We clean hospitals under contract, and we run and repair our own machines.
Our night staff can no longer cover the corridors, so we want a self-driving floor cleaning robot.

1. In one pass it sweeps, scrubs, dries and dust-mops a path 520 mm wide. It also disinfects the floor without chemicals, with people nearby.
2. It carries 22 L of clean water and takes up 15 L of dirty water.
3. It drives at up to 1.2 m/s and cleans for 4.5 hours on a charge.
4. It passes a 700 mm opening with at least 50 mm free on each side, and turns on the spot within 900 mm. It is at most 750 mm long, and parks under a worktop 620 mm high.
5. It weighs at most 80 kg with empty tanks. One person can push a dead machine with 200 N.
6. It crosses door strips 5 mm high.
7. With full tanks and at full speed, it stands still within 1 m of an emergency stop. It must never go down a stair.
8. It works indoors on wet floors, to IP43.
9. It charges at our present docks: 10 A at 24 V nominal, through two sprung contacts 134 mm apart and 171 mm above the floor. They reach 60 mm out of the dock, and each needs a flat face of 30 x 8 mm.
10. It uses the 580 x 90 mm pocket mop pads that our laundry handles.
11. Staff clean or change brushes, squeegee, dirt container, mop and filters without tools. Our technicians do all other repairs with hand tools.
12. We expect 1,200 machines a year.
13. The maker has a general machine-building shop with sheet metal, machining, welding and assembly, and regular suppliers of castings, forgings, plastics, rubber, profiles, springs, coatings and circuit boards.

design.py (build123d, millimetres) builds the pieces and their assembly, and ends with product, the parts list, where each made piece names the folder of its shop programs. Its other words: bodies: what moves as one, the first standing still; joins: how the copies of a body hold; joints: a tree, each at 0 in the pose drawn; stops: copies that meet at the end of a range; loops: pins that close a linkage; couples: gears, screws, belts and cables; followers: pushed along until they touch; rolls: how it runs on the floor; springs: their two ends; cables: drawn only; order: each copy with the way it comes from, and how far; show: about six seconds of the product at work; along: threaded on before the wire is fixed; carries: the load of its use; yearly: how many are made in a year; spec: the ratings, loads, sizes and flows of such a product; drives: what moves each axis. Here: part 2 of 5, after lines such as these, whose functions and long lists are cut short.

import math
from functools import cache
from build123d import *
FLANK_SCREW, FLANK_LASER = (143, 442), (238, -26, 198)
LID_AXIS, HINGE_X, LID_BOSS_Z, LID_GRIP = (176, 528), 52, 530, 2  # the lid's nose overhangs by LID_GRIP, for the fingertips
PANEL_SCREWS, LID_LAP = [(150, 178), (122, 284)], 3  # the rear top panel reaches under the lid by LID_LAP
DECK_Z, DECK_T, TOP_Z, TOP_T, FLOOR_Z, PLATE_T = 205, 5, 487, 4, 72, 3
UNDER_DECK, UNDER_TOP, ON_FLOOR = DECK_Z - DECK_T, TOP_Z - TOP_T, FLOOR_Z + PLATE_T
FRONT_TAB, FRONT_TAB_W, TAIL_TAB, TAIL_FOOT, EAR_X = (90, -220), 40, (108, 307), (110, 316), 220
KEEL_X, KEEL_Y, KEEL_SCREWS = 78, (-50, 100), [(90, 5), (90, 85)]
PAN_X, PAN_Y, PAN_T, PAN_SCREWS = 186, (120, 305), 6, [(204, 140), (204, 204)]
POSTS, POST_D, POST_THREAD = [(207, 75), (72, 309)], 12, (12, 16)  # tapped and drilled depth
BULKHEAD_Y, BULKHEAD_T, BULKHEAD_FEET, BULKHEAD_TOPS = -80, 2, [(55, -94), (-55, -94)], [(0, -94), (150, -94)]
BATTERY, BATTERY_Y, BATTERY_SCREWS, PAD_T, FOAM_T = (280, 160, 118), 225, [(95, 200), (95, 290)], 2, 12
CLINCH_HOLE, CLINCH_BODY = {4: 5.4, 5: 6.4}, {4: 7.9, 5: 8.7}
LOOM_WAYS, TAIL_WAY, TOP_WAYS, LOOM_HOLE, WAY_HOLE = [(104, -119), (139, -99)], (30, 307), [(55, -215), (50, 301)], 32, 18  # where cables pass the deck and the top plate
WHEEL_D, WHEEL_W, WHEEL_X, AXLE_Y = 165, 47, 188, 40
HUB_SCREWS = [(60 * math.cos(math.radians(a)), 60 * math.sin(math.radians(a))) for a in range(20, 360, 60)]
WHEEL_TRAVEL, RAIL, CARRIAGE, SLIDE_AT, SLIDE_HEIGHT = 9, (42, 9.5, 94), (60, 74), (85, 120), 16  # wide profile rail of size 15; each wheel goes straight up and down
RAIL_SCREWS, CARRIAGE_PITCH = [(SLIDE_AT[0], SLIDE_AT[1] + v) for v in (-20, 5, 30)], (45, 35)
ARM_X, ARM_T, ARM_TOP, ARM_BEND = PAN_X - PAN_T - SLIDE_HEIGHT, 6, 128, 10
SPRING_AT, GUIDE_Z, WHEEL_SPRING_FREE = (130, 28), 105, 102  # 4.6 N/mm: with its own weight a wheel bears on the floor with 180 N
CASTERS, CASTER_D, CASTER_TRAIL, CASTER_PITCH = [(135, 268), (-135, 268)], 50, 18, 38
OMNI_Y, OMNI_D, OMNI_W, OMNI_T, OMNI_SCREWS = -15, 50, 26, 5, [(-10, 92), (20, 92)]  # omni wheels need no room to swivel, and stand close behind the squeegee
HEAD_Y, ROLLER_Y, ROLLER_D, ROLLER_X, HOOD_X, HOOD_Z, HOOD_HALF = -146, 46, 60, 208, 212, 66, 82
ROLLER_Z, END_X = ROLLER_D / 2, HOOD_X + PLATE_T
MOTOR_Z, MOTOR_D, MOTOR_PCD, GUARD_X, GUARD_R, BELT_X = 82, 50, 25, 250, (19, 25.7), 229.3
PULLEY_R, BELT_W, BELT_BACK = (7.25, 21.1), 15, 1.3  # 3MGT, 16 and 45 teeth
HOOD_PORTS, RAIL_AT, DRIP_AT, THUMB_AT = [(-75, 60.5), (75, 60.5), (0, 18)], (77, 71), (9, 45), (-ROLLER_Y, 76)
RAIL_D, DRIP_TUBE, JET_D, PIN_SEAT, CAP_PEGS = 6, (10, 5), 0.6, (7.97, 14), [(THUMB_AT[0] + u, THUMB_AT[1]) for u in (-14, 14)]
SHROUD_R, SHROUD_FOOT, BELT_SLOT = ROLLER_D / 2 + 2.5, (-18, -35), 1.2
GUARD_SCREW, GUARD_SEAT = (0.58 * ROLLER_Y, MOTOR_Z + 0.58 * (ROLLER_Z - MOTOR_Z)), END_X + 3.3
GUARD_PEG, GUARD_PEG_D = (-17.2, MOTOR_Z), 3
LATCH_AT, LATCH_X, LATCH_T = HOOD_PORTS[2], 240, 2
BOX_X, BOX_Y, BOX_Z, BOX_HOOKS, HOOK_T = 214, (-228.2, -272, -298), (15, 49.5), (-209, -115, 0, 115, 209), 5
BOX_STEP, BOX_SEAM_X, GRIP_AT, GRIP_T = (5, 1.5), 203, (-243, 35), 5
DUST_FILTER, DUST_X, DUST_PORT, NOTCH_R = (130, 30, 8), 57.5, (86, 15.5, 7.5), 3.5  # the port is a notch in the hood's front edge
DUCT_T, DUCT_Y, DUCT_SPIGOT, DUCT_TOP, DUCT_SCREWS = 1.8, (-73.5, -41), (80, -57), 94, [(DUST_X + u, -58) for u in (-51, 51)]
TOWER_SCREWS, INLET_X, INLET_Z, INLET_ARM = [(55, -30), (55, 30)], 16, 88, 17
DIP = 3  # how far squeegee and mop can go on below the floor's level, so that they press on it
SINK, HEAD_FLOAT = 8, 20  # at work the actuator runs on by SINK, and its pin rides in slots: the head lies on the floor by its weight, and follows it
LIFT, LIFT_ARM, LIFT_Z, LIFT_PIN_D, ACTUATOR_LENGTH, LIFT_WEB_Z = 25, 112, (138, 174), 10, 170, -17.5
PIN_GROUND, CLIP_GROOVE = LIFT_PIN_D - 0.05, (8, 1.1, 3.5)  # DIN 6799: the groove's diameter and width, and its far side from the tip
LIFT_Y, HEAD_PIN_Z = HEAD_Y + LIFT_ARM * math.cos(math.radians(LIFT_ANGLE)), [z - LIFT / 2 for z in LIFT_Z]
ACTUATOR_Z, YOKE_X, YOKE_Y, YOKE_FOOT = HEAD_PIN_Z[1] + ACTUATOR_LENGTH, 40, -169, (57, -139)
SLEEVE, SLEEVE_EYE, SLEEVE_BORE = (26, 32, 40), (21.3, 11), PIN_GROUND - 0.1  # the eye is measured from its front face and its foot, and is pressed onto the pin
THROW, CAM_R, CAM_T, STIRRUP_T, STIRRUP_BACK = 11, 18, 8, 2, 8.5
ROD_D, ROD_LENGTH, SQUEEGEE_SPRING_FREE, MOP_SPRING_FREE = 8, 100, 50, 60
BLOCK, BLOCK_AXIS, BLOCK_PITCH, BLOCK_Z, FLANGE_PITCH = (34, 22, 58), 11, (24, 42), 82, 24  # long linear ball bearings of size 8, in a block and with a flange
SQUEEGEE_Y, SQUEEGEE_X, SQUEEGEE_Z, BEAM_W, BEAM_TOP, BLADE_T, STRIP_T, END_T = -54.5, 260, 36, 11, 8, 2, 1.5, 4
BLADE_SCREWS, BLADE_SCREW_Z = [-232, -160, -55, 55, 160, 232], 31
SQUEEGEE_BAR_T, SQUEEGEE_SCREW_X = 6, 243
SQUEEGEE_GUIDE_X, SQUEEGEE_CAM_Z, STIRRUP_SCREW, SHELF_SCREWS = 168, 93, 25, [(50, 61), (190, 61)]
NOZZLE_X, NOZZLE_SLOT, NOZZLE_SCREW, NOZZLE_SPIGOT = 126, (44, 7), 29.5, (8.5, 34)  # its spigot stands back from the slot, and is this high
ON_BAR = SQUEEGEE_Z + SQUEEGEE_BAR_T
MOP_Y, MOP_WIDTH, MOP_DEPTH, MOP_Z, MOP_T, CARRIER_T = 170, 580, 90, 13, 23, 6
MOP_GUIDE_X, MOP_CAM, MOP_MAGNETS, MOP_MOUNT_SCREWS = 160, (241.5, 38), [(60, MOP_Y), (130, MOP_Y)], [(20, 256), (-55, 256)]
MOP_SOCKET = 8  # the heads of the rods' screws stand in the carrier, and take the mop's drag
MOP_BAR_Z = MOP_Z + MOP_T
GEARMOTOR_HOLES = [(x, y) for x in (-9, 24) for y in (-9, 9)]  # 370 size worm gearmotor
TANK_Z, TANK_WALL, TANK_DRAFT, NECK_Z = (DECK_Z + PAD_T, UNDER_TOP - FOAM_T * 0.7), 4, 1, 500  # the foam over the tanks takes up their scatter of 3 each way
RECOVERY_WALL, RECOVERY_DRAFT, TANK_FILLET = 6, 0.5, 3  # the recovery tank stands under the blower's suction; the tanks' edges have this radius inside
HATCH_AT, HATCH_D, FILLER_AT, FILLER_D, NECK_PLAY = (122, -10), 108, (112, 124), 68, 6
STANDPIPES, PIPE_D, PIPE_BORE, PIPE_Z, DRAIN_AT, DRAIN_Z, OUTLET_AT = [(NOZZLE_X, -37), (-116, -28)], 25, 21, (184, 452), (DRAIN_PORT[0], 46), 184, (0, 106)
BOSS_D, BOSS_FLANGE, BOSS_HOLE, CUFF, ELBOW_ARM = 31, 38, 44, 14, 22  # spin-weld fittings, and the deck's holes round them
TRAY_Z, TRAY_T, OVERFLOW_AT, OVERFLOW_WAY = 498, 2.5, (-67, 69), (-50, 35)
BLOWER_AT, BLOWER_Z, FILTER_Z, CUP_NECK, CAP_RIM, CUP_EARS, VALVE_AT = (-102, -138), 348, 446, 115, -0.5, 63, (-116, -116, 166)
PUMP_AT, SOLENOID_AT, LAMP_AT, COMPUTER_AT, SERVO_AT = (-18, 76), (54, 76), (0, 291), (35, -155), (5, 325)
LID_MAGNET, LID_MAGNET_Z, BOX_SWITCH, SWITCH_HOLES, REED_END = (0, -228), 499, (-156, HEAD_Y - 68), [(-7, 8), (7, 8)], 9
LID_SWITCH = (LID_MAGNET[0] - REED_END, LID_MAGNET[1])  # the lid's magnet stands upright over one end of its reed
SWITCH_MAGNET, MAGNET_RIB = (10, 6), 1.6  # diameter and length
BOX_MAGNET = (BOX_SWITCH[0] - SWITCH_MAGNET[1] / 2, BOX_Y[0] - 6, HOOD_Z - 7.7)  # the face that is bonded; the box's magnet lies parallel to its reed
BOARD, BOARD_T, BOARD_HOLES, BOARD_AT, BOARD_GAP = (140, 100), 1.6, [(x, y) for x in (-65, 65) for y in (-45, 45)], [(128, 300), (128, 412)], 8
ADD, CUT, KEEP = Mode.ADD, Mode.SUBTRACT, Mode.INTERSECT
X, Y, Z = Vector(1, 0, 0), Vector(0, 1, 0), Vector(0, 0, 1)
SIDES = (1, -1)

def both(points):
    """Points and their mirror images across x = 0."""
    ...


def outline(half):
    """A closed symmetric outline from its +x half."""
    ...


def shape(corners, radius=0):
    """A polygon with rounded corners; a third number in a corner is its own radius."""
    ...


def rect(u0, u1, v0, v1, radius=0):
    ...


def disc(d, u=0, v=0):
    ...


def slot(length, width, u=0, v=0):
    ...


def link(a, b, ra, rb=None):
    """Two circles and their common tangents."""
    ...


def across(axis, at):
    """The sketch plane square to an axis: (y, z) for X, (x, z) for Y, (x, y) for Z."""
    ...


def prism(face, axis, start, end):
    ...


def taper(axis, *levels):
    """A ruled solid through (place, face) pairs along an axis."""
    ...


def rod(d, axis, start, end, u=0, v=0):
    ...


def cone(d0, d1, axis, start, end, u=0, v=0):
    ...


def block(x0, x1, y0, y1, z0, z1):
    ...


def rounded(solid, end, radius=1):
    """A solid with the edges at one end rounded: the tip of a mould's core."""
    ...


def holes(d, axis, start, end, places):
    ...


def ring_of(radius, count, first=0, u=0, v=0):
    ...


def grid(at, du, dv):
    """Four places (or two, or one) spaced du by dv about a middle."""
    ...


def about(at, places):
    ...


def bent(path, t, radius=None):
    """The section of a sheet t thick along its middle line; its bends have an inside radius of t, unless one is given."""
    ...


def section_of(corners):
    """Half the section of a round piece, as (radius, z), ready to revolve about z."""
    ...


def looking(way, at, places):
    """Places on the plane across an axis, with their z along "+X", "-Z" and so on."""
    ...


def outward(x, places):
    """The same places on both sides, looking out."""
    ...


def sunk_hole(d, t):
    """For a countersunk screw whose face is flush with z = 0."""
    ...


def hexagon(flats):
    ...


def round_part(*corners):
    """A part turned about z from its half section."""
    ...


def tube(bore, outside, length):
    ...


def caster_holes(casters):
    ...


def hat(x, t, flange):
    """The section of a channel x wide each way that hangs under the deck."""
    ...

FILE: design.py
def flange_screws():
    return both(grid((MOP_GUIDE_X, MOP_Y), 0, FLANGE_PITCH))


def make_battery_pan():
    """Its walls run on forward as cheeks for the wheels' rails."""
    front = SLIDE_AT[0] - RAIL[0] / 2 - 4
    side = [(PAN_Y[0], 60), (PAN_Y[0], 88, 3), (front, 88, 5), (front, 168, 5), (PAN_Y[0], 182, 3), (PAN_Y[0], 210), (216, 210), (216, 180, 6), (288, 100, 6), (PAN_Y[1], 100), (PAN_Y[1], 60)]
    with BuildPart() as pan:
        add(prism(hat(PAN_X, PAN_T, 28), "Y", front, PAN_Y[1]))
        add(prism(shape(side), "X", -220, 220), mode=KEEP)
        add([place * sunk_hole(5, PAN_T) for place in outward(PAN_X, RAIL_SCREWS)] + holes(5.5, "Z", 190, DECK_Z, both(PAN_SCREWS)), mode=CUT)
        add(holes(5, "Z", 70, 80, caster_holes(CASTERS)) + holes(5.5, "Z", 70, 80, both(BATTERY_SCREWS)), mode=CUT)
        add(holes(4, "Z", 70, 80, MOP_MOUNT_SCREWS + grid(LAMP_AT, 148, 0)) + holes(3, "Z", 70, 80, flange_screws()), mode=CUT)
        add(holes(ROD_D + 1, "Z", 70, 80, both([(MOP_GUIDE_X, MOP_Y)])), mode=CUT)
    return pan.part


def make_battery():
    """Screwed from below, so that it slides out backward once flanks and rear shell are off."""
    x, y, z = BATTERY
    with BuildPart() as battery:
        extrude(Pos(0, BATTERY_Y) * rect(-x / 2, x / 2, -y / 2, y / 2, 8), z)
        fillet(battery.edges().group_by(Axis.Z)[-1], 3)
        add(prism(rect(-20, 20, 80, 100, 3), "Y", BATTERY_Y - y / 2 - 6, BATTERY_Y - y / 2))  # power plug
        add(holes(5, "Z", 0, 10, both(BATTERY_SCREWS)), mode=CUT)
    return battery.part


def tapped_ends(length, size, core, depths):
    """A blind tapped hole in each end of a bar along z."""
    return [rod(d, "Z", z, z + way * depth) for z, way in ((0, 1), (length, -1)) for d, depth in zip((size, core), depths)]


def make_post():
    length = UNDER_TOP - DECK_Z
    with BuildPart() as post:
        extrude(disc(POST_D), length)
        add(tapped_ends(length, 5, 4.2, POST_THREAD), mode=CUT)
    return post.part


def board_holes():
    return [(x + u, z + v) for x, z in BOARD_AT for u, v in BOARD_HOLES]


def make_bulkhead():
    """The wall between the dry bay and the tanks; it carries the boards."""
    t, y = BULKHEAD_T, BULKHEAD_Y - BULKHEAD_T / 2
    with BuildPart() as wall:
        add(prism(shape(outline([(209, DECK_Z + 7), (204, UNDER_TOP - 7)]), 4), "Y", BULKHEAD_Y - t, BULKHEAD_Y))
        add(prism(bent([(y, DECK_Z + 10), (y, DECK_Z + t / 2), (y - 21, DECK_Z + t / 2)], t), "X", -72, 72))
        add(prism(bent([(y, UNDER_TOP - 10), (y, UNDER_TOP - t / 2), (y - 21, UNDER_TOP - t / 2)], t), "X", -30, 170))
        add(holes(4.5, "Z", DECK_Z, DECK_Z + t, BULKHEAD_FEET) + holes(CLINCH_HOLE[4], "Z", UNDER_TOP - t, UNDER_TOP, BULKHEAD_TOPS), mode=CUT)
        add(holes(4.2, "Y", -90, -70, board_holes()) + holes(CLINCH_HOLE[4], "Y", -90, -70, grid(SERVO_AT, 70, 142)), mode=CUT)
    return wall.part


def hinge_feet():
    return [(side * HINGE_X + 9, LID_AXIS[0] + dy) for side in SIDES for dy in (13, 25)]


def make_top_plate():
    edge = [(70, -243, 150), (150, -196, 150), (196, -125, 150), (213, -20, 300), (215, 100, 60), (211, 125), (211, 160), (203, 228, 200), (178, 292, 60), (130, 316, 100)]
    x, z = EAR_X - TOP_T / 2, TOP_Z - TOP_T / 2
    with BuildPart() as plate:
        extrude(across("Z", UNDER_TOP) * shape(outline(edge)), TOP_T, Z)
        for side in SIDES:  # ears for the flanks' screws
            add(prism(bent([(side * 200, z), (side * x, z), (side * x, FLANK_SCREW[1] - 9)], TOP_T), "Y", FLANK_SCREW[0] - 12, FLANK_SCREW[0] + 12))
        x, y = FRONT_TAB
        add([prism(Pos(side * x, y - 49) * rect(-FRONT_TAB_W / 2 - 2, FRONT_TAB_W / 2 + 2, -40, 40, 3), "Z", UNDER_TOP, TOP_Z) for side in SIDES], mode=CUT)  # clears the ledges' draft
        openings = [(*BLOWER_AT, 111), (*OVERFLOW_AT, 14), *((*p, WAY_HOLE) for p in TOP_WAYS), *((x, y, d + NECK_PLAY) for x, y, d in RECOVERY_NECKS + CLEAN_NECKS)]
        openings += [(*p, 5.5) for p in both(POSTS)] + [(*p, 4.5) for p in BULKHEAD_TOPS + grid(COMPUTER_AT, 100, 60)]
        threads = [(*p, 4) for p in both([*PANEL_SCREWS, FRONT_TAB, TAIL_TAB]) + hinge_feet() + ring_of(CUP_EARS, 4, 45, *BLOWER_AT)] + [(*p, 3) for p in about(LID_SWITCH, SWITCH_HOLES)]
        add([rod(d, "Z", UNDER_TOP, TOP_Z, x, y) for x, y, d in openings + threads] + [rod(4, "X", -230, 230, *FLANK_SCREW)], mode=CUT)
    return plate.part


# ---------------------------------------------------------------- running gear

SHOULDER = WHEEL_X - ARM_X  # from the wheel to its arm
CARRIAGE_SCREWS = grid(SLIDE_AT, *CARRIAGE_PITCH)


def axle_section(play=0):
    return (disc(16 + play) & rect(-9, 9, -7 - play / 2, 7 + play / 2)).face()


def make_wheel_arm():
    """Joins the left hub motor to its carriage; the bent tab is the spring's seat."""
    x, z, (rear, top), (front, back) = ARM_X - ARM_T / 2, ARM_TOP - ARM_T / 2, max(CARRIAGE_SCREWS), (SPRING_AT[1] + v for v in (-16, 16))
    edge = [(front, 111), (front, 62, 20), (66, 62, 20), (rear + 8, 92, 10), (rear + 8, top + 8, 6), (back + 10, top + 8, 6), (back + 10, 108, 3), (back, 108, 2), (back, 111)]
    with BuildPart() as arm:
        extrude(across("X", ARM_X - ARM_T) * shape(edge), ARM_T, X)
        add(prism(bent([(x, 110.5), (x, z), (SPRING_AT[0] - 15, z)], ARM_T, ARM_BEND), "Y", front, back))
        add([prism(Pos(AXLE_Y, WHEEL_D / 2) * axle_section(0.3), "X", 0, 200), *holes(4.5, "X", 0, 200, CARRIAGE_SCREWS)], mode=CUT)
        add(rod(12, "Z", ARM_TOP - ARM_T, ARM_TOP, *SPRING_AT), mode=CUT)
    return arm.part


def make_right_wheel_arm():
    with BuildPart() as arm:
        add(make_wheel_arm().mirror(Plane.YZ))
    return arm.part


def make_wheel_rail():
    """Its back lies on x = 0, and is tapped."""
    width, height, length = RAIL
    with BuildPart() as rail:
        extrude(rect(-height, 0, -width / 2, width / 2), length / 2, both=True)
        add(holes(5, "X", -8, 0, about((-SLIDE_AT[0], -SLIDE_AT[1]), RAIL_SCREWS)), mode=CUT)
    return rail.part


def make_wheel_carriage():
    width, length = CARRIAGE
    with BuildPart() as carriage:
        extrude(rect(-SLIDE_HEIGHT, -3.4, -width / 2, width / 2) - rect(-RAIL[1] - 0.02, 0, -RAIL[0] / 2 - 0.02, RAIL[0] / 2 + 0.02), length / 2, both=True)
        add(holes(4, "X", -SLIDE_HEIGHT, 4.5 - SLIDE_HEIGHT, grid((0, 0), *CARRIAGE_PITCH)), mode=CUT)
    return carriage.part


def make_spring_guide():
    return tube(6, 10, UNDER_DECK - GUIDE_Z - 2)


def make_droop_ring():
    return tube(9.7, 18, ARM_TOP - ARM_T - WHEEL_TRAVEL - GUIDE_Z - 2)


def make_bump_sleeve():  # polyurethane of 95 Shore A
    return tube(9.7, 15, UNDER_DECK - ARM_TOP - WHEEL_TRAVEL)


def make_wheel_spring():
    return tube(18, 23, UNDER_DECK - ARM_TOP)


def make_hub_stator():
    """Shaft and wound stator; z points out of the robot from the wheel's inner face."""
    with BuildPart() as stator:
        revolve(section_of([(0, -SHOULDER), (12.5, -SHOULDER), (12.5, 9), (59, 9), (59, 37), (8, 37), (8, 43), (0, 43)]), Axis.Z)
        add(prism(axle_section(), "Z", -SHOULDER - 15, -SHOULDER))
        add(rod(8, "Z", -SHOULDER - 15, 12), mode=CUT)  # the cable's way
    return stator.part


def make_hub_rotor():
    with BuildPart() as rotor:
        revolve(section_of([(12.55, 0), (69, 0), (69, WHEEL_W - 1), (67, WHEEL_W - 1), (66, WHEEL_W - 3), (54, WHEEL_W - 3), (48, WHEEL_W), (0, WHEEL_W), (0, 43.5), (8.05, 43.5),
            (8.05, 38), (60, 38), (60, 8), (12.55, 8)]), Axis.Z)
        add(holes(4, "Z", WHEEL_W - 8.5, WHEEL_W, HUB_SCREWS), mode=CUT)
    return rotor.part


def make_tyre():
    r = WHEEL_D / 2
    with BuildPart() as tyre:
        revolve(section_of([(69, 0), (r, 0, 6), (r, WHEEL_W, 6), (69, WHEEL_W)]), Axis.Z)
        add([Rot(0, 0, a + shift) * block(r - 2, r + 1, -1.5, 1.5, z, z + 17) for a in range(0, 360, 18) for shift, z in ((4.5, -1), (13.5, WHEEL_W - 16))], mode=CUT)
    return tyre.part


def make_caster_plate():
    with BuildPart() as plate:
        extrude(across("Z", FLOOR_Z - 3) * rect(-25, 25, -25, 25, 5), 3, Z)
        add([rod(26, "Z", FLOOR_Z - 8, FLOOR_Z - 3), rod(8, "Z", FLOOR_Z - 13, FLOOR_Z - 8), rod(14, "Z", FLOOR_Z - 15, FLOOR_Z - 13)])
        add(holes(5.5, "Z", 60, 80, caster_holes([(0, 0)])), mode=CUT)
    return plate.part


def make_caster_fork():
    top, r = FLOOR_Z - 8.05, CASTER_D / 2
    with BuildPart() as fork:
        add(prism(shape([(-14, top), (14, top), (CASTER_TRAIL + 9, r - 7, 6), (CASTER_TRAIL - 7, r - 7, 6), (-14, top - 10)]), "X", -13, 13))
        add([block(-10.5, 10.5, -20, 40, 0, top - 4.9), rod(8.1, "Z", 50, 70)], mode=CUT)
        add(rod(6, "X", -13, 13, CASTER_TRAIL, r))
    return fork.part


def make_caster_wheel():
    return round_part((3.04, -10.3), (7, -10.3), (7, -8), (18, -8), (18, -10), (CASTER_D / 2, -10, 4), (CASTER_D / 2, 10, 4), (18, 10), (18, 8), (7, 8), (7, 10.3), (3.04, 10.3))


def make_omni_bracket():
    (front, z), (back, _), axle = *OMNI_SCREWS, (OMNI_Y, OMNI_D / 2)
    with BuildPart() as bracket:
        extrude(shape([(front - 14, z + 9), (OMNI_Y - 9, axle[1] - 9), (OMNI_Y + 9, axle[1] - 9), (back + 9, z - 12), (back + 9, z + 9)], 6), OMNI_T)
        add([rod(6.2, "Z", 0, OMNI_T, *axle), *holes(5.5, "Z", 0, OMNI_T, OMNI_SCREWS)], mode=CUT)
    return bracket.part


def make_omni_wheel():
    """Two staggered rows of four barrels make up its round tread."""
    r, barrel, row, half = OMNI_D / 2, 6.3, OMNI_W / 2 - 6.3, 10.2
    end = math.sqrt(r * r - half * half) - r + barrel
    with BuildSketch(Plane.XZ) as profile:
        with BuildLine():
            Polyline((end, half), (0, half), (0, -half), (end, -half))
            ThreePointArc((end, -half), (barrel, 0), (end, half))
        make_face()
    roller = Solid.revolve(profile.sketch.face(), 360, Axis.Z)
    with BuildPart() as wheel:  # the rollers turn freely on their pins, and are drawn as one with the hub
        revolve(section_of([(4.03, -14.7), (7, -14.7), (7, -11), (16, -11), (16, 11), (7, 11), (7, 14.7), (4.03, 14.7)]), Axis.Z)
        add([Rot(0, 0, 45 * k) * Pos(r - barrel, 0, row * SIDES[k % 2]) * Rot(90, 0, 0) * roller for k in range(8)])
    return wheel.part


# ---------------------------------------------------------------- cleaning head

DRIVEN, IDLER, MOTOR = (ROLLER_Y, ROLLER_Z), (-ROLLER_Y, ROLLER_Z), (0, MOTOR_Z)
HOUSING_HOLES, MOTOR_HOLES = ring_of(14, 3, 90), ring_of(MOTOR_PCD / 2, 4, 45)  # a key reaches the motor's screws past the belt
HOUSING_SCREWS, MOTOR_SCREWS = [(DRIVEN[0] + u, DRIVEN[1] + v) for u, v in HOUSING_HOLES], about(MOTOR, MOTOR_HOLES)


def on_shroud(wall, angle):
    return ring_of(SHROUD_R + wall, 1, angle, *IDLER)[0]


def hood_section():
    """Two brush chambers, with the motors in the valley. The sweep roller carries the dirt up a close shroud, over its top and into the dust box."""
    z, h = HOOD_Z, HOOD_HALF
    top = [(-h, z), (-24, z), (-12, 55), (12, 55), (24, z), (h - 2, z), (h - 2, 10), (h - 4.5, 10), (h - 4.5, 53), (70.5, 56)]
    rear = [(69, z - 2.5), (37, z - 2.5), (34, 60), (21, 60), (13, 52.5), (-15, 52.5), *(on_shroud(2.5, a) for a in (32, 21, 10, -1, -12))]
    screw_port = [(4.5, 22.5), (4.5, 13), (-4.5, 13), (-4.5, 19.5), *(on_shroud(2.5, a) for a in SHROUD_FOOT)]
    front = [*(on_shroud(0, a) for a in (*SHROUD_FOOT[::-1], *range(-6, 127, 12))), (-h, 56)]
    return top + rear + screw_port + front


def wiper_place():
    """On the back of the shroud's foot."""
    top, foot = (Vector(0, *on_shroud(2.5, angle)) for angle in SHROUD_FOOT)
    return Plane(top, X, X.cross(foot - top)).location


def make_wiper():  # stops what the sweep roller throws back
    with BuildPart() as wiper:
        extrude(rect(2 - HOOD_X, HOOD_X - 2, 1, 18), BLADE_T)
    return wiper.part


def hood_threads():
    """(mouth, way, size, depth) of the hood's tapped holes."""
    return ([((side * HOOD_X, y, z), -side * X, 4, 11) for side in SIDES for y, z in HOOD_PORTS] + [((x, y, HOOD_Z), -Z, 4, 9 if y < 0 else 6) for x, y in both(TOWER_SCREWS)]
            + [((x, HOOD_HALF - 2, z), -Y, 4, 10.5) for x, z in both(SHELF_SCREWS)] + [((x, y, HOOD_Z), -Z, 3, 9) for x, y in DUCT_SCREWS + about((BOX_SWITCH[0], BOX_SWITCH[1] - HEAD_Y), SWITCH_HOLES)])


def dust_notch():
    """Leads the air from the dust box's filter up into the duct."""
    width, depth, height = DUST_PORT
    return prism(rect(DUST_X - width / 2, DUST_X + width / 2, -HOOD_HALF - 10, depth - HOOD_HALF, NOTCH_R), "Z", HOOD_Z - height, HOOD_Z)


def make_hood():
    with BuildPart() as hood:
        extrude(across("X", -HOOD_X) * shape(hood_section()), 2 * HOOD_X, X)
        add([Solid.make_cylinder(d / 2, depth, Plane(at, z_dir=way)) for at, way, d, depth in hood_threads()], mode=CUT)
        add([rod(3.3, "X", side * (HOOD_X - 11), side * (HOOD_X - 14), *p) for side in SIDES for p in HOOD_PORTS], mode=CUT)
        add([rod(7, "Z", 50, HOOD_Z, INLET_X, DRIP_AT[0]), dust_notch()], mode=CUT)
    return hood.part


def make_side_plate():
    edge = [(HOOD_HALF - 2, 9, 4), (HOOD_HALF - 2, 50), *outline([(HOOD_HALF, 54), (HOOD_HALF, 78, 5), (54, 86, 10), (17, MOTOR_Z + 27, 20)]), (4 - HOOD_HALF, 45), (IDLER[0], 45), (IDLER[0], 9)]
    slide = (Vector(DRIVEN) - Vector(MOTOR)).normalized() * BELT_SLOT
    with BuildPart() as plate:
        extrude(across("X", HOOD_X) * shape(edge), PLATE_T, X)
        add(prism(link(IDLER, (IDLER[0], 0), ROLLER_D / 2 + 1.5), "X", HOOD_X, END_X), mode=CUT)  # the roller comes out here
        slots = [(Vector(MOTOR), 6.3), *((Vector(p), 1.7) for p in MOTOR_SCREWS)]  # the motor slides to tension its belt
        add([prism(link(p - slide, p + slide, r), "X", HOOD_X, END_X) for p, r in slots], mode=CUT)
        plain = [(*DRIVEN, 16), (*GUARD_PEG, GUARD_PEG_D + 0.2), *((*p, 3.4) for p in HOUSING_SCREWS), *((*p, 4.5) for p in HOOD_PORTS), *((*p, 6.2) for p in both([DRIP_AT])), *((*p, 5.2) for p in CAP_PEGS)]
        fine = [(*GUARD_SCREW, 3), (*THUMB_AT, CLINCH_HOLE[4]), *((*p, RAIL_D + 0.03) for p in both([RAIL_AT]))]
        add([rod(d, "X", HOOD_X, END_X, y, z) for y, z, d in plain + fine], mode=CUT)
    return plate.part


def make_box_rail():
    with BuildPart() as rail:
        extrude(disc(RAIL_D), 2 * END_X)
    return rail.part


DRIP_HOLES = range(17, 2 * HOOD_X, 30)


def make_drip_bar():
    length = 2 * HOOD_X
    with BuildPart() as bar:
        extrude(disc(DRIP_TUBE[0]) - disc(DRIP_TUBE[1]), length)
        add([rod(6, "Z", 0, 9), rod(6, "Z", length - 9, length)], mode=CUT)
        add([rod(JET_D, "Y", -5, 0, 0, z) for z in DRIP_HOLES] + [rod(4, "Y", 0, 5, 0, HOOD_X + INLET_X)], mode=CUT)
    return bar.part


HOUSING, BEARING_SEAT, HOUSING_BORE = (38, 12), (19, 10), 16.5  # diameters and lengths


def make_bearing_housing():  # for two 6800 bearings
    (r, length), (seat, depth), bore = (HOUSING[0] / 2, HOUSING[1]), (BEARING_SEAT[0] / 2, BEARING_SEAT[1]), HOUSING_BORE / 2
    with BuildPart() as housing:
        revolve(section_of([(seat, 0.4), (seat + 0.4, 0), (r - 0.5, 0), (r, 0.5), (r, length - 0.5), (r - 0.5, length), (bore, length), (bore, depth), (seat, depth)]), Axis.Z)
        add(holes(3, "Z", 0, length, HOUSING_HOLES), mode=CUT)
    return housing.part


PLUG_HEX, PLUG_D, PLUG_Z = 12, (14, 12, 10), (-24, -5, 0, 25)  # over the corners, at the seal, at the bearings
PLUG_SEAT, PLUG_FLAT, ROTOR_SEAT, ROTOR_FLAT = 19.5, 4.2, 9.5, 2.5  # where the pulleys' set screws bear, from the plate's outer face and from the axis


def make_drive_plug():
    """A hexagon of 12 for the roller, a land for the lip seal, and the shaft for bearings and pulley."""
    (head, land, shaft), (z0, z1, z2, z3) = (d / 2 for d in PLUG_D), PLUG_Z
    with BuildPart() as plug:
        revolve(section_of([(0, z0), (head - 1.5, z0), (head, z0 + 1.5), (head, z1), (land, z1), (land, z2), (shaft, z2), (shaft, z3 - 0.5), (shaft - 0.5, z3), (0, z3)]), Axis.Z)
        add(prism(disc(20) - Rot(0, 0, 30) * hexagon(PLUG_HEX), "Z", z0, z1), mode=CUT)
        add(block(PLUG_FLAT, shaft + 1, -shaft, shaft, PLUG_SEAT - 3, PLUG_SEAT + 3), mode=CUT)
    return plug.part


def pulley(bore, r, hub, flange):
    z = BELT_X - END_X
    rim = [(r + flange, z - 1.3), *[(r + flange, z - 0.3), (r, z - 0.3), (r, z + BELT_W + 0.3), (r + flange, z + BELT_W + 0.3)] * bool(flange), (r + flange, z + BELT_W + 1.3)]
    return [(bore / 2, hub), (min(6.4, r), hub), (min(6.4, r), z - 1.3), *rim, (bore / 2, z + BELT_W + 1.3)]


def make_roller_pulley():
    with BuildPart() as wheel:
        revolve(section_of(pulley(10, PULLEY_R[1], 10, 0)), Axis.Z)
        add(rod(4, "X", 0, 25, 0, PLUG_SEAT), mode=CUT)
    return wheel.part


def make_motor_pulley():
    with BuildPart() as wheel:
        revolve(section_of(pulley(6, PULLEY_R[0], 6, 2)), Axis.Z)
        add(rod(3, "X", 0, 10, 0, ROTOR_SEAT), mode=CUT)
    return wheel.part


def make_belt():
    with BuildPart() as belt:
        extrude(across("X", BELT_X) * (link(MOTOR, DRIVEN, *(r + BELT_BACK for r in PULLEY_R)) - link(MOTOR, DRIVEN, *PULLEY_R)), BELT_W, X)
    return belt.part

def brush_motor(length):
    """The case of a brush motor; z = 0 is the side plate's outer face."""
    r, face = MOTOR_D / 2, -PLATE_T
    with BuildPart() as motor:
        revolve(section_of([(0, face - length), (r, face - length, 3), (r, face - length + 22), (r - 0.6, face - length + 22), (r - 0.6, face - 12), (r, face - 12), (r, face),
            (6, face), (6, face + 2),
                            (3.03, face + 2), (3.03, face - 12), (12.5, face - 12), (12.5, face - length + 24), (0, face - length + 24)]), Axis.Z)
        add(holes(3, "Z", face - 7, face, MOTOR_HOLES), mode=CUT)
        add(Pos(0, 0, face - length / 2) * tube(MOTOR_D - 2.2, MOTOR_D + 1, 1), mode=CUT)  # the seam between stator and rear housing
    return motor.part


def make_motor_rotor():
    with BuildPart() as rotor:
        revolve(section_of([(0, -60), (12, -60), (12, -15.1), (3, -15.1), (3, 24), (0, 24)]), Axis.Z)
        add(block(ROTOR_FLAT, 4, -3, 3, 6, 24), mode=CUT)
    return rotor.part


def make_roller():
    """Three helical rows of tufts on a core with a hexagon socket of 12 at +z and a seat for a 608 bearing at -z."""
    with BuildPart() as roller:
        revolve(section_of([(0, 14 - ROLLER_X), (8, 14 - ROLLER_X), (8, 7 - ROLLER_X), (10.96, 7 - ROLLER_X), (10.96, -ROLLER_X), (19, -ROLLER_X), (19, ROLLER_X), (0, ROLLER_X)]), Axis.Z)
        add(prism(Rot(0, 0, 30) * hexagon(PLUG_HEX + 0.1), "Z", ROLLER_X - 19.6, ROLLER_X), mode=CUT)
        add([Rot(0, 0, row + z * 0.6) * prism(rect(-1.2, 1.2, z - 1.2, z + 1.2), "X", 18, ROLLER_D / 2 - 0.05) for row in (0, 120, 240) for z in range(-200, 201, 5)])
    return roller.part


def guard_body(inset=0):
    return taper("X", *((x, link(MOTOR, DRIVEN, *(r - inset - draft for r in GUARD_R))) for x, draft in ((END_X - bool(inset), 0), (GUARD_X - inset, 0.6))))


def make_belt_guard():
    with BuildPart() as guard:
        add(guard_body())
        fillet(guard.edges().group_by(Axis.X)[-1], 2)
        add(rounded(guard_body(2.2), X), mode=CUT)
        add(cone(11, 12, "X", END_X, GUARD_X - 1, *GUARD_SCREW))
        add(cone(GUARD_PEG_D, GUARD_PEG_D + 0.8, "X", END_X, GUARD_X - 1, *GUARD_PEG) & guard_body(1.1))  # the rib behind the peg
        add(cone(GUARD_PEG_D, GUARD_PEG_D - 0.2, "X", END_X, HOOD_X + 0.5, *GUARD_PEG))  # keeps the guard from turning on its screw
        add([cone(7.4, 8.2, "X", GUARD_SEAT, GUARD_X, *GUARD_SCREW), rod(3.4, "X", END_X, GUARD_X, *GUARD_SCREW)], mode=CUT)
        add(cone(4.4, 6, "X", GUARD_X - 0.8, GUARD_X, *DRIVEN), mode=CUT)  # the dimple over the roller's axis
    return guard.part


def cap_outline(sweep, inset=0):
    y, z = IDLER
    if sweep:
        return shape([(-109 + inset, 9 + inset), (-11 - inset, 9 + inset), (-11 - inset, 67.5 - inset), (-109 + inset, 67.5 - inset)], 9 - inset)
    return shape([(y - 31 + inset, 9 + inset, 4 - inset), (y + 33 - inset, 9 + inset, 4 - inset), (y + 33 - inset, 65 - inset, 25 - inset), (y - 31 + inset, 65 - inset, 29 - inset)])


def cap_body(sweep, inset=0):
    """An idler cap with the grip on its outside."""
    face, (y, z) = (240 if sweep else 230) - inset, IDLER
    with BuildPart() as body:
        add(taper("X", (END_X - bool(inset), cap_outline(sweep, inset)), (face, cap_outline(sweep, inset + 0.5))))
        add(taper("X", *((x, rect(y - 19 + d, y + 19 - d, z - 12.5 + d, z + 14 - d, 5 - d)) for x, d in ((face - 1, inset), (face + 10, inset + 0.5)))))
    return body.part


def cap_seams():
    """The fine grooves in the sweep cap's face."""
    paths = [[(-112, 35.5), (-68, 35.5), (-68, 6)], [(-86, 56), (-32, 56), (-17, 44), (-17, 14)]]
    return [prism(bent(path, 0.8), "X", LATCH_X - 0.5, LATCH_X) for path in paths]


def cap_ribs(sweep):
    """A cross of ribs from the boss to the walls."""
    (y, z), ends = IDLER, ((END_X + 1, 0.7), (GUARD_X, 1))
    ribs = [taper("X", *((x, rect(y - (du or t), y + (du or t), z - (dv or t), z + (dv or t))) for x, t in ends)) for du, dv in ((70, 0), (0, 50))]
    return [rib & cap_body(sweep, 1.2) for rib in ribs]


def idler_cap(sweep, reamed):
    top = 240 if sweep else 230
    with BuildPart() as cap:
        add(cap_body(sweep))
        add(prism(Pos(*THUMB_AT) * shape(outline([(10, -16), (20, -4, 4), (20, 6, 4)])), "X", END_X, END_X + 3))  # ear for the thumb screw
        add([cone(5, 4.8, "X", END_X, HOOD_X + 0.2, *p) for p in CAP_PEGS])  # they locate the cap in the side plate
        add(rounded(cap_body(sweep, 2.5).solid(), X), mode=CUT)
        add([cone(12.4, 13.2, "X", ROLLER_X, top + 9, *IDLER), *cap_ribs(sweep)])  # boss for the roller's pin
        add([cone(7.7, 6.7, "X", ROLLER_X, top + 7.5, *IDLER), rod(4.5, "X", END_X, top, *THUMB_AT), *cap_seams() * sweep], mode=CUT)
        if reamed:
            add(rod(PIN_SEAT[0], "X", ROLLER_X, ROLLER_X + PIN_SEAT[1], *IDLER), mode=CUT)
    return cap.part


def make_sweep_cap(reamed=True):
    return idler_cap(True, reamed)


def make_scrub_cap(reamed=True):
    return idler_cap(False, reamed)


def make_cap_latch():
    """Swung over the sweep cap's rear edge, and clamped by a thumb screw."""
    with BuildPart() as latch:
        extrude(link((0, 0), (-9, 11), 7.5, 6.5) - disc(4.5), LATCH_T)
    return latch.part


def make_latch_post():
    length = LATCH_X - END_X
    with BuildPart() as post:
        extrude(hexagon(7), length)
        add(rod(4, "Z", -8, 0))
        add(rod(4, "Z", length - 9, length), mode=CUT)
    return post.part


def box_plan(inset=0):
    back, corner, nose = BOX_Y
    x = BOX_X - inset
    with BuildSketch() as plan:
        with BuildLine():
            Polyline((x, corner + inset), (x, back - inset), (-x, back - inset), (-x, corner + inset))
            ThreePointArc((-x, corner + inset), (0, nose + inset), (x, corner + inset))
        make_face()
        fillet(plan.vertices().group_by(Axis.Y)[0], 5 - inset)
    return plan.sketch.face()


def box_room(inset):
    (low, top), (rise, step) = BOX_Z, BOX_STEP
    foot = taper("Z", (low + inset, box_plan(inset + step + 0.6)), (low + rise + inset, box_plan(inset + step + 0.5)))
    return foot + taper("Z", (low + rise + inset, box_plan(inset + 0.5)), (top + bool(inset), box_plan(inset)))


def grip_place():
    """On the box's drafted right end, looking out."""
    low, top = (Vector(inset - BOX_X, GRIP_AT[0], z) for inset, z in ((0.5, BOX_Z[0] + BOX_STEP[0]), (0, BOX_Z[1])))
    return Plane(low + (top - low) * (GRIP_AT[1] - low.Z) / (top.Z - low.Z), Y, (top - low).cross(Y)).location


def make_box_grip():
    with BuildPart() as grip:
        extrude(shape([(-15, -13), (13, -13), (13, -6), (8, 0), (13, 6), (13, 13), (-15, 13)], 3) - disc(4.5), GRIP_T)
    return grip.part


def box_mouth():
    return prism(shape([(-200, BOX_Z[0] + 11), (200, BOX_Z[0] + 11), (203, 70), (-203, 70)]), "Y", BOX_Y[0] - 5, BOX_Y[0] + 5)


def make_dust_box(drilled=True):
    with BuildPart() as box:
        add(box_room(0))
        add([rounded(box_room(2.5), -Z), box_mouth()], mode=CUT)
        for x in (BOX_SEAM_X, -BOX_SEAM_X):  # the seams of its end caps
            groove = taper("Z", *((z, rect(x - half, x + half, BOX_Y[2], BOX_Y[1] + 4)) for z, half in zip(BOX_Z, (0.7, 0.35))))
            add(groove - taper("Z", (BOX_Z[0], box_plan(1.1)), (BOX_Z[1], box_plan(0.5))), mode=CUT)
        if drilled:
            add(grip_place() * rod(4.5, "Z", -4, 1), mode=CUT)
    return box.part


FILTER_AT = (DUST_X, BOX_Y[0] - 2.2 - DUST_FILTER[1] / 2)


def filter_well(grow, draft):
    return taper("Z", *((z, Pos(*FILTER_AT) * rect(-u, u, -v, v, 3 + d)) for z, d in ((BOX_Z[1], grow), (HOOD_Z, grow + draft)) for u, v in [(DUST_FILTER[0] / 2 + d, DUST_FILTER[1] / 2 + d)]))


def cover_port():
    """Meets the notch in the hood."""
    half, low, top = DUST_PORT[0] / 2, HOOD_Z - DUST_PORT[2], HOOD_Z - 2.5
    return taper("Y", *((y, rect(DUST_X - half + d, DUST_X + half - d, low + d, top - d)) for y, d in ((BOX_Y[0], 0), (BOX_Y[0] - 4, 0.1))))


def magnet_rib():
    """Hangs from the cover's roof; the switch's magnet is bonded to its side."""
    (x, y, z), r = BOX_MAGNET, SWITCH_MAGNET[0] / 2
    return taper("Z", *((level, rect(x - MAGNET_RIB + d, x - d, y - r + d, y + r - d)) for level, d in ((z - r, 0.12), (HOOD_Z - 2.5, 0))))


def make_box_cover():
    with BuildPart() as cover:
        add(cover_room(0))
        add(cover_room(2.5) - filter_well(1.8, 0.2), mode=CUT)  # the filter's well stays standing
        add([filter_well(0, -0.2) & cover_room(2.5), cover_port()], mode=CUT)
        add(magnet_rib())
    return cover.part


def make_dust_filter():
    """A pleated panel in a soft frame, which is pushed up into the cover's well; dust falls off it into the box."""
    length, width, height = DUST_FILTER
    with BuildPart() as panel:
        extrude(rect(-length / 2, length / 2, -width / 2, width / 2, 3), height)
        add([block(x - 1, x + 1, 3 - width / 2, width / 2 - 3, z, z + height - 1) for k, x in enumerate(range(-60, 61, 4)) for z in [k % 2]], mode=CUT)
    return panel.part


def duct_room(inset):
    half, (front, back), top = DUST_PORT[0] / 2 + DUCT_T, DUCT_Y, DUCT_TOP - CUFF - 2 - inset
    return taper("Z", *((z, rect(DUST_X - half + d, DUST_X + half - d, front + d, back - d, 4 - d)) for z, d in ((HOOD_Z, inset), (top, inset + 0.15))))


def make_dust_duct():
    """Covers the hood's notch, and leads its air to a spigot for the hose."""
    roof = DUCT_TOP - CUFF - 2
    with BuildPart() as duct:
        extrude(across("Z", HOOD_Z) * (rect(DUST_X - 46, DUST_X + 46, -HOOD_HALF, DUCT_Y[1] + 1, 2) + link(*DUCT_SCREWS, 5)), DUCT_T, Z)
        add([duct_room(0), cone(PIPE_D + 0.3, PIPE_D, "Z", roof, DUCT_TOP, *DUCT_SPIGOT)])
        add([rounded(duct_room(DUCT_T), Z), cone(PIPE_BORE + 0.4, PIPE_BORE, "Z", roof - DUCT_T - 1, DUCT_TOP, *DUCT_SPIGOT), *holes(3.4, "Z", HOOD_Z, HOOD_Z + DUCT_T, DUCT_SCREWS)], mode=CUT)
    return duct.part


def make_box_hook():
    """Side view; it snaps over the rail, whose middle is the origin."""
    foot = HOOD_Z - RAIL_AT[1]
    corners = [(-21, foot), (-21, foot + 2.5), (-8, foot + 4, 3), (-5.5, 5.6, 4), (5.5, 5.6, 5), (5.5, foot + 0.5), (3.6, foot + 0.5), (2.5, -2.2), (3.1, -1.2), (3.1, 3, 3),
        (-3.1, 3, 3), (-3.1, foot + 0.5), (-5.4, foot + 0.5), (-5.4, foot)]
    with BuildPart() as hook:
        extrude(shape(corners), HOOK_T)
    return hook.part


def cover_room(inset):
    """The dust box's cover rises from the bowed front to the hood; its back is open."""
    back, corner, nose = BOX_Y
    rows = [(BOX_Z[1], BOX_X, corner, nose), (BOX_Z[1] + 2.5, BOX_X, corner, nose), (HOOD_Z, BOX_X - 1, corner + 26, nose + 42)]
    levels = []
    for z, x, side, middle in rows if not inset else [(z - inset, x - inset, side + inset, middle + inset) for z, x, side, middle in rows[1:]]:
        rear = back + inset
        levels.append(Wire([*Wire.make_polygon([(x, side, z), (x, rear, z), (-x, rear, z), (-x, side, z)], close=False).edges(),
            Edge.make_three_point_arc((-x, side, z), (0, middle, z), (x, side, z))]))
    return Solid.make_loft(levels, ruled=True)


# ---------------------------------------------------------------- head lift

def make_head_tower():
    x, z = KEEL_X - PLATE_T / 2, HOOD_Z + PLATE_T / 2
    with BuildPart() as tower:
        add(prism(bent([(x, 180), (x, z), (-x, z), (-x, 180)], PLATE_T), "Y", -40, 40))
        add(prism(shape([(-38, 60), (38, 60), (38, 84, 5), (12, 116, 10), (12, HEAD_PIN_Z[1] + 11, 11), (-12, HEAD_PIN_Z[1] + 11, 11), (-12, 116, 10), (-38, 84, 5)]), "X", -90, 90), mode=KEEP)
        add(holes(LIFT_PIN_D, "X", -90, 90, [(0, z) for z in HEAD_PIN_Z]), mode=CUT)
        add(holes(4.5, "Z", 60, 75, both(TOWER_SCREWS)) + [rod(14, "Z", 60, 75, INLET_X, DRIP_AT[0])], mode=CUT)
    return tower.part


ARM_HALF = KEEL_X - PLATE_T - 1.6  # a lift arm's outer face


def make_lift_arm():
    """Its frame pivot is the x axis, and it reaches toward -y."""
    x, far = ARM_HALF - PLATE_T / 2, -LIFT_ARM
    side = shape([(11, 11, 10), (far - 11, 11, 10), (far - 11, -11, 10), (far + 18, -11), (far + 18, -25), (far + 51, -25), (far + 51, -11), (11, -11, 10)])
    with BuildPart() as arm:
        add(prism(bent([(x, 20), (x, LIFT_WEB_Z), (-x, LIFT_WEB_Z), (-x, 20)], PLATE_T), "Y", far - 20, 20))
        add(prism(side, "X", -90, 90), mode=KEEP)
        add(holes(12, "X", -90, 90, [(0, 0), (far, 0)]), mode=CUT)
    return arm.part


def clip_pin(half):
    """A pin with a groove for a DIN 6799 clip of 8 outside each of two faces, half from its middle."""
    r, a = PIN_GROUND / 2, half + 0.6
    groove, width, tip = CLIP_GROOVE
    end = [(r, a), (groove / 2, a), (groove / 2, a + width), (r, a + width), (r, a + tip - 0.5), (r - 0.5, a + tip), (0, a + tip)]
    return round_part(*end, *((x, -z) for x, z in end[::-1]))


def make_lift_pin():
    return clip_pin(KEEL_X)


def make_actuator_pin():
    return clip_pin(YOKE_X)


def make_pin_sleeve():
    """One on each side of the actuator's eye; they slide in the yoke, and keep the pin square."""
    (width, depth, height), (front, foot) = SLEEVE, SLEEVE_EYE
    with BuildPart() as sleeve:
        extrude(across("Z", -foot) * rect(-width / 2, width / 2, -front, depth - front, 4), height, Z)
        add(rod(SLEEVE_BORE, "X", -width, width), mode=CUT)
    return sleeve.part


def make_actuator_yoke():
    """The actuator's pin lies at the foot of its slots while the head is carried."""
    x, z, back = YOKE_X - PLATE_T / 2, DECK_Z + PLATE_T / 2, -128
    with BuildPart() as yoke:
        add(prism(bent([(x, back), (x, YOKE_Y), (-x, YOKE_Y), (-x, back)], PLATE_T), "Z", DECK_Z + 10, ACTUATOR_Z + HEAD_FLOAT + SLEEVE[2] - SLEEVE_EYE[1] + 1))
        for side in SIDES:
            add(prism(bent([(side * x, DECK_Z + 12), (side * x, z), (side * (YOKE_FOOT[0] + 9), z)], PLATE_T), "Y", -150, back))
        add(prism(link((HEAD_Y, ACTUATOR_Z + 0.1), (HEAD_Y, ACTUATOR_Z + HEAD_FLOAT - 0.1), LIFT_PIN_D / 2 + 0.1), "X", -50, 50), mode=CUT)
        add(holes(5.5, "Z", DECK_Z, DECK_Z + 4, both([YOKE_FOOT])), mode=CUT)
    return yoke.part


def make_actuator_case():
    """Hangs from its eye at the origin."""
    with BuildPart() as case:
        revolve(section_of([(0, -13), (18, -13, 3), (18, -125), (14, -129), (8.04, -129), (8.04, -62), (0, -62)]), Axis.Z)
        add(prism(link((0, 0), (0, -10), 10), "X", -10, 10))
        add(rod(LIFT_PIN_D, "X", -10, 10), mode=CUT)
    return case.part


def make_actuator_rod():
    """Stands on its eye at the origin."""
    with BuildPart() as ram:
        add([rod(16, "Z", 6, ACTUATOR_LENGTH - 62 - LIFT - 0.5), rod(20, "X", -9, 9)])
        add(rod(LIFT_PIN_D, "X", -10, 10), mode=CUT)
    return ram.part


# ---------------------------------------------------------------- squeegee and mop

def make_gearmotor():
    with BuildPart() as motor:
        extrude(across("Z", -25) * rect(-15, 31, -16, 16, 3), 25, Z)
        add([rod(24, "X", 31, 62, 0, -12.5), rod(21, "X", 62, 68, 0, -12.5), rod(16, "Z", -28, -25)])  # can, encoder, park switch
        add([rod(6.06, "Z", -16, 0), *holes(3, "Z", -6, 0, GEARMOTOR_HOLES)], mode=CUT)
    return motor.part


def d_section(less=0):
    return (disc(6 - less) & rect(-4, 2.5 - less / 2, -4, 4)).face()


def make_gearmotor_shaft():
    with BuildPart() as shaft:
        add([rod(6, "Z", -15.9, 4), prism(d_section(), "Z", 4, 17.5)])
    return shaft.part


def cam_pocket():
    return cone(2 * CAM_R - 5.2, 2 * CAM_R - 5, "Z", 2.5, CAM_T, THROW) - cone(12, 11.8, "Z", 2.5, CAM_T)


def make_cam():
    """An eccentric: rim, web and a hub for the motor's D shaft."""
    with BuildPart() as cam:
        extrude(disc(2 * CAM_R, THROW), CAM_T)
        add(cam_pocket(), mode=CUT)
        add(prism(d_section(0.09), "Z", 0, CAM_T), mode=CUT)
    return cam.part


def gearmotor_holes(x, z):
    """In a bracket, for a gearmotor whose can points to -x."""
    return [(x, z, 9), *((x - u, z + v, 3.4) for u, v in GEARMOTOR_HOLES)]


SHELF_Y, SHELF_T = HEAD_Y + HOOD_HALF - 2, 3
ROD_Y = SHELF_Y + SHELF_T + BLOCK_AXIS
BLOCK_SCREWS = both(grid((SQUEEGEE_GUIDE_X, BLOCK_Z + BLOCK[2] / 2), *BLOCK_PITCH))


def make_squeegee_shelf():
    x, top = SQUEEGEE_GUIDE_X, BLOCK_Z + BLOCK[2]
    upright = [(201, 56), (201, 70), (x + 19, 80), (x + 19, top), (x - 19, top), (x - 19, 80), (x - 29, 74)]
    edge = [*upright, (22, 74), (16, SQUEEGEE_CAM_Z + 16), (-31, SQUEEGEE_CAM_Z + 16), (-37, 74), *((-u, v) for u, v in upright[::-1])]
    with BuildPart() as shelf:
        extrude(across("Y", SHELF_Y) * shape(edge, 3), SHELF_T, Y)
        add([rod(d, "Y", SHELF_Y, SHELF_Y + SHELF_T, x, z) for x, z, d in gearmotor_holes(0, SQUEEGEE_CAM_Z) + [(*p, 4.5) for p in both(SHELF_SCREWS) + BLOCK_SCREWS]], mode=CUT)
    return shelf.part


def make_guide_block():
    """It stands on z = 0, with its back at -y."""
    width, height, length = BLOCK
    with BuildPart() as bearing:
        extrude(rect(-width / 2, width / 2, -BLOCK_AXIS, height - BLOCK_AXIS) - disc(ROD_D + 0.03), length)
        add(holes(4, "Y", -BLOCK_AXIS, 8 - BLOCK_AXIS, grid((0, length / 2), *BLOCK_PITCH)), mode=CUT)
    return bearing.part


def make_guide_bush():
    with BuildPart() as bearing:
        extrude(disc(32) & rect(-10.5, 10.5, -16, 16), 5)
        extrude(disc(15), 45)
        add([rod(ROD_D + 0.03, "Z", 0, 45), *holes(3.5, "Z", 0, 5, grid((0, 0), 0, FLANGE_PITCH))], mode=CUT)
    return bearing.part


def make_guide_rod():
    r = ROD_D / 2
    return round_part((2, 0), (r, 0), (r, ROD_LENGTH - 0.8), (r - 0.8, ROD_LENGTH), (0, ROD_LENGTH), (0, 12), (2, 12))


def suction_slot():
    return prism(slot(*NOZZLE_SLOT, NOZZLE_X), "Z", SQUEEGEE_Z - BEAM_TOP, ON_BAR)


def make_squeegee_bar():
    """Stays on the machine with its rods, stirrup and hose; the beam with the blades comes off it by two thumb screws."""
    front, end, rods = -BEAM_W / 2, SQUEEGEE_X - 4, both([(SQUEEGEE_GUIDE_X, ROD_Y - SQUEEGEE_Y)])
    with BuildPart() as bar:
        extrude(across("Z", SQUEEGEE_Z) * shape(outline([(end, front), (end, 7.5), (186, 7.5), (180, 10.5)]), 2), SQUEEGEE_BAR_T, Z)
        add([suction_slot(), *(place * sunk_hole(4, SQUEEGEE_BAR_T) for place in looking("-Z", SQUEEGEE_Z, rods))], mode=CUT)
        add(holes(4.5, "Z", SQUEEGEE_Z, ON_BAR, both([(SQUEEGEE_SCREW_X, 0)])) + holes(3, "Z", SQUEEGEE_Z, ON_BAR, both([(STIRRUP_SCREW, 0)]) + grid((NOZZLE_X, 0), 2 * NOZZLE_SCREW, 0)), mode=CUT)
    return bar.part


def beam_section():
    return outline([(BEAM_W / 2, SQUEEGEE_Z), (BEAM_W / 2, 12), (BEAM_W / 2 - 2, 12), (BEAM_W / 2 - 2, SQUEEGEE_Z - BEAM_TOP)])


def make_squeegee_beam():
    with BuildPart() as beam:
        extrude(across("X", -SQUEEGEE_X) * shape(beam_section()), 2 * SQUEEGEE_X, X)
        add([suction_slot(), *holes(4, "Z", SQUEEGEE_Z - BEAM_TOP, SQUEEGEE_Z, both([(SQUEEGEE_SCREW_X, 0)]))] + holes(3, "Y", -6, 6, [(x, BLADE_SCREW_Z) for x in BLADE_SCREWS]), mode=CUT)
        add([rod(d, "X", side * SQUEEGEE_X, side * (SQUEEGEE_X - depth), 0, SQUEEGEE_Z - BEAM_TOP / 2) for side in SIDES for d, depth in ((3, 7), (2.5, 9.5))], mode=CUT)
    return beam.part


def clamped(low, t, proud=0, notches=()):
    """A blade or clamp strip, lying flat: y is its height over the floor. A blade stands proud of the beam's ends, and seals on the end plates."""
    with BuildPart() as blade:
        extrude(rect(-SQUEEGEE_X - proud, SQUEEGEE_X + proud, low, SQUEEGEE_Z - 0.2), t)
        add(holes(3.4, "Z", 0, t, [(x, BLADE_SCREW_Z) for x in BLADE_SCREWS]) + [block(x - 3, x + 3, -1, 6, 0, t) for x in notches], mode=CUT)
    return blade.part


def make_front_blade():  # its notches let the water in
    return clamped(0, BLADE_T, 0.2, range(-225, 226, 50))


def make_rear_blade():
    return clamped(0, BLADE_T, 0.2)


def make_clamp_strip():
    return clamped(22, STRIP_T)


def make_squeegee_end():
    with BuildPart() as end:
        extrude(rect(-11, 10, 3, SQUEEGEE_Z - 0.2, 2) - disc(3.4, 0, SQUEEGEE_Z - BEAM_TOP / 2), END_T)
    return end.part


def nozzle_wedge(wall):
    length, width = NOZZLE_SLOT
    return taper("Z", (0, slot(length + 2 * wall, width + 2 * wall)), (20 + wall, slot(20 + 2 * wall, width - 0.4 + 2 * wall)))


def nozzle_bore():
    back, high = NOZZLE_SPIGOT
    return cone(PIPE_BORE - 0.6, PIPE_BORE, "Z", 2.5, high, 0, back)


def make_nozzle():  # from the slot in the squeegee to a round hose
    back, high = NOZZLE_SPIGOT
    with BuildPart() as nozzle:
        extrude(slot(2 * NOZZLE_SCREW + 11, 12), 3)
        add([nozzle_wedge(2), cone(PIPE_D + 0.6, PIPE_D, "Z", 0, high, 0, back)])
        add([nozzle_wedge(0), nozzle_bore(), *holes(3.4, "Z", 0, 3, both([(NOZZLE_SCREW, 0)]))], mode=CUT)
    return nozzle.part


def make_stirrup():  # rides on the squeegee's eccentric
    t, top = STIRRUP_T, SQUEEGEE_CAM_Z + DIP - THROW + CAM_R
    with BuildPart() as stirrup:
        add(prism(bent([(-6, ON_BAR + t / 2), (STIRRUP_BACK, ON_BAR + t / 2), (STIRRUP_BACK, top + t / 2), (-6, top + t / 2)], t), "X", -32, 32))
        add(prism(shape(outline([(32, 30), (32, 52), (15, 69), (15, top + 2 * t)])), "Y", -20, 20), mode=KEEP)
        add(holes(3.4, "Z", ON_BAR, ON_BAR + t, both([(STIRRUP_SCREW, 0)])), mode=CUT)
    return stirrup.part


def make_squeegee_spring():
    return tube(10, 12.4, BLOCK_Z - ON_BAR)


def make_mop_spring():
    return tube(10, 12.4, FLOOR_Z - MOP_BAR_Z - PLATE_T)


MOP_SCREWS = both([(MOP_GUIDE_X, MOP_Y)])


def make_mop_bar():
    z, lip, y = MOP_BAR_Z + PLATE_T / 2, MOP_CAM[1] + MOP_Z + DIP - THROW + CAM_R + PLATE_T / 2, MOP_Y + MOP_DEPTH / 2 + 2.5
    with BuildPart() as bar:
        extrude(across("Z", MOP_BAR_Z) * rect(-200, 200, MOP_Y - 20, MOP_Y + 20, 8), PLATE_T, Z)
        add(prism(bent([(MOP_Y, z), (y, z), (y, lip), (y + 18.5, lip)], PLATE_T), "X", -20, 20))  # the tongue that rides on the eccentric
        add(holes(4.5, "Z", MOP_BAR_Z, MOP_BAR_Z + PLATE_T, MOP_SCREWS), mode=CUT)
    return bar.part


def make_mop_mount():
    y, z = MOP_CAM[0] - SHELF_T / 2, FLOOR_Z - SHELF_T / 2
    with BuildPart() as mount:
        add(prism(bent([(y, MOP_CAM[1] - 16), (y, z), (y + 24, z)], SHELF_T), "X", -65, 30))
        add([rod(d, "Y", y - 2, y + 2, x, z) for x, z, d in gearmotor_holes(0, MOP_CAM[1])] + holes(4.5, "Z", FLOOR_Z - SHELF_T, FLOOR_Z, MOP_MOUNT_SCREWS), mode=CUT)
    return mount.part


def mop_plan(inset=0):
    x = (MOP_WIDTH - MOP_DEPTH) / 2
    return link((-x, MOP_Y), (x, MOP_Y), MOP_DEPTH / 2 - inset)


def make_mop_carrier():
    with BuildPart() as carrier:
        extrude(across("Z", MOP_BAR_Z - CARRIER_T) * mop_plan(14), CARRIER_T, Z)
        add(holes(10.1, "Z", 0, MOP_BAR_Z, both(MOP_MAGNETS)) + holes(MOP_SOCKET, "Z", 0, MOP_BAR_Z, MOP_SCREWS), mode=CUT)
    return carrier.part


def make_mop_pad():
    """Pockets at its ends go over the carrier."""
    with BuildPart() as pad:
        extrude(across("Z", MOP_Z) * mop_plan(), MOP_T + 1.2, Z)
        fillet(pad.edges().filter_by(Plane.XY), 10)
        add([prism(mop_plan(14), "Z", MOP_BAR_Z - CARRIER_T, MOP_BAR_Z), block(-215, 215, 0, 300, MOP_BAR_Z - 0.5, 50)], mode=CUT)
    return pad.part


# ---------------------------------------------------------------- water and air

def bead(y, depth, x=70, half=26, tip=12):
    """An upright groove that stiffens a tank's flat side."""
    return [(x - half, y, tip + 8), (x, y + depth, tip), (x + half, y, tip + 8)]


RECOVERY_FRONT, RECOVERY_BACK, BEAD_DEPTH, DEEP_BEAD = -77.5, 74, 22, (64, 22, 9)  # a bead's place, half width and tip radius
RECOVERY_PLAN = [  # its thick wall and deep beads bear the full suction of 15 kPa; its ends follow the shell
    *bead(RECOVERY_FRONT, BEAD_DEPTH, *DEEP_BEAD), (214, RECOVERY_FRONT, 30), (226, RECOVERY_BACK, 42), *bead(RECOVERY_BACK, -BEAD_DEPTH, *DEEP_BEAD)[::-1]]
CLEAN_PLAN = [*bead(76, 5), (218, 76, 33), (213, 200, 200), (189, 272, 100), (153, 308, 30), (94, 317, 12), (86, 293, 10)]


def tank_body(plan, necks, wall, draft, inset=0):
    """A tank with draft from its foot up and rounded edges, with its necks; inset gives the room inside."""
    z0, z1 = TANK_Z[0] + inset, TANK_Z[1] - inset
    with BuildPart() as tank:
        with BuildSketch(across("Z", z0)):
            add(shape(outline(plan)))
            offset(amount=-inset - 0.01)
        extrude(amount=z1 - z0, taper=draft)
        fillet(tank.edges().group_by(Axis.Z)[0] + tank.edges().group_by(Axis.Z)[-1], wall + TANK_FILLET - inset)
        for x, y, d in necks:
            r, root = d / 2 - inset, 1 + inset
            add(Pos(x, y) * round_part((0, z1 - 1), (r + root + 0.1, z1 - 1), (r + root + 0.1, z1), (r, z1, root), (r - 0.02 * (NECK_Z - inset - z1), NECK_Z - inset), (0, NECK_Z - inset)))
    return tank.part


RECOVERY_NECKS, CLEAN_NECKS = [(*p, HATCH_D) for p in both([HATCH_AT])], [(*FILLER_AT, FILLER_D)]
RECOVERY_PORTS, CLEAN_PORTS = [(*p, BOSS_D) for p in (*STANDPIPES, DRAIN_AT)], [(*OUTLET_AT, 16)]


def mouth(neck):
    return neck - 2 * TANK_WALL - 3


def mouth_depth(neck, wall):
    """A neck that is moulded narrower than its mouth is bored right through, so that the basket passes."""
    return NECK_Z - TANK_Z[1] + wall if neck - 2 * wall < mouth(neck) else wall + 1


def tank(plan, necks, ports, wall, draft):
    with BuildPart() as vessel:
        add(tank_body(plan, necks, wall, draft))
        add(tank_body(plan, necks, wall, draft, wall), mode=CUT)
        add([rod(mouth(d), "Z", NECK_Z - mouth_depth(d, wall), NECK_Z, x, y) for x, y, d in necks], mode=CUT)
        add([cone(mouth(d), mouth(d) + 2, "Z", NECK_Z - 1, NECK_Z, x, y) for x, y, d in necks], mode=CUT)  # leads the O-ring in
        add([rod(d, "Z", DECK_Z, DECK_Z + 12, x, y) for x, y, d in ports], mode=CUT)
    return vessel.part


def make_recovery_tank():  # 15 L nominal, 14.5 to the brim; the float shuts at 13 L
    return tank(RECOVERY_PLAN, RECOVERY_NECKS, RECOVERY_PORTS, RECOVERY_WALL, RECOVERY_DRAFT)


def make_clean_tank():  # 22 L to the brim
    return tank(CLEAN_PLAN, CLEAN_NECKS, CLEAN_PORTS, TANK_WALL, TANK_DRAFT)


def make_tank_pad():
    with BuildPart() as pad:
        extrude(rect(-60, 60, -12, 12, 4), PAD_T)
    return pad.part


def make_top_pad():
    """Squeezed by a third, it takes up the scatter of a tank's height."""
    with BuildPart() as pad:
        extrude(rect(-60, 60, -12, 12, 4), FOAM_T)
    return pad.part


def neck_gasket(d):
    """Holds its tank down, and keeps spilt water from running in round the neck."""
    return tube(d + 0.6, d + 20, FOAM_T)


def make_neck_gasket():
    return neck_gasket(HATCH_D)


def make_filler_gasket():
    return neck_gasket(FILLER_D)
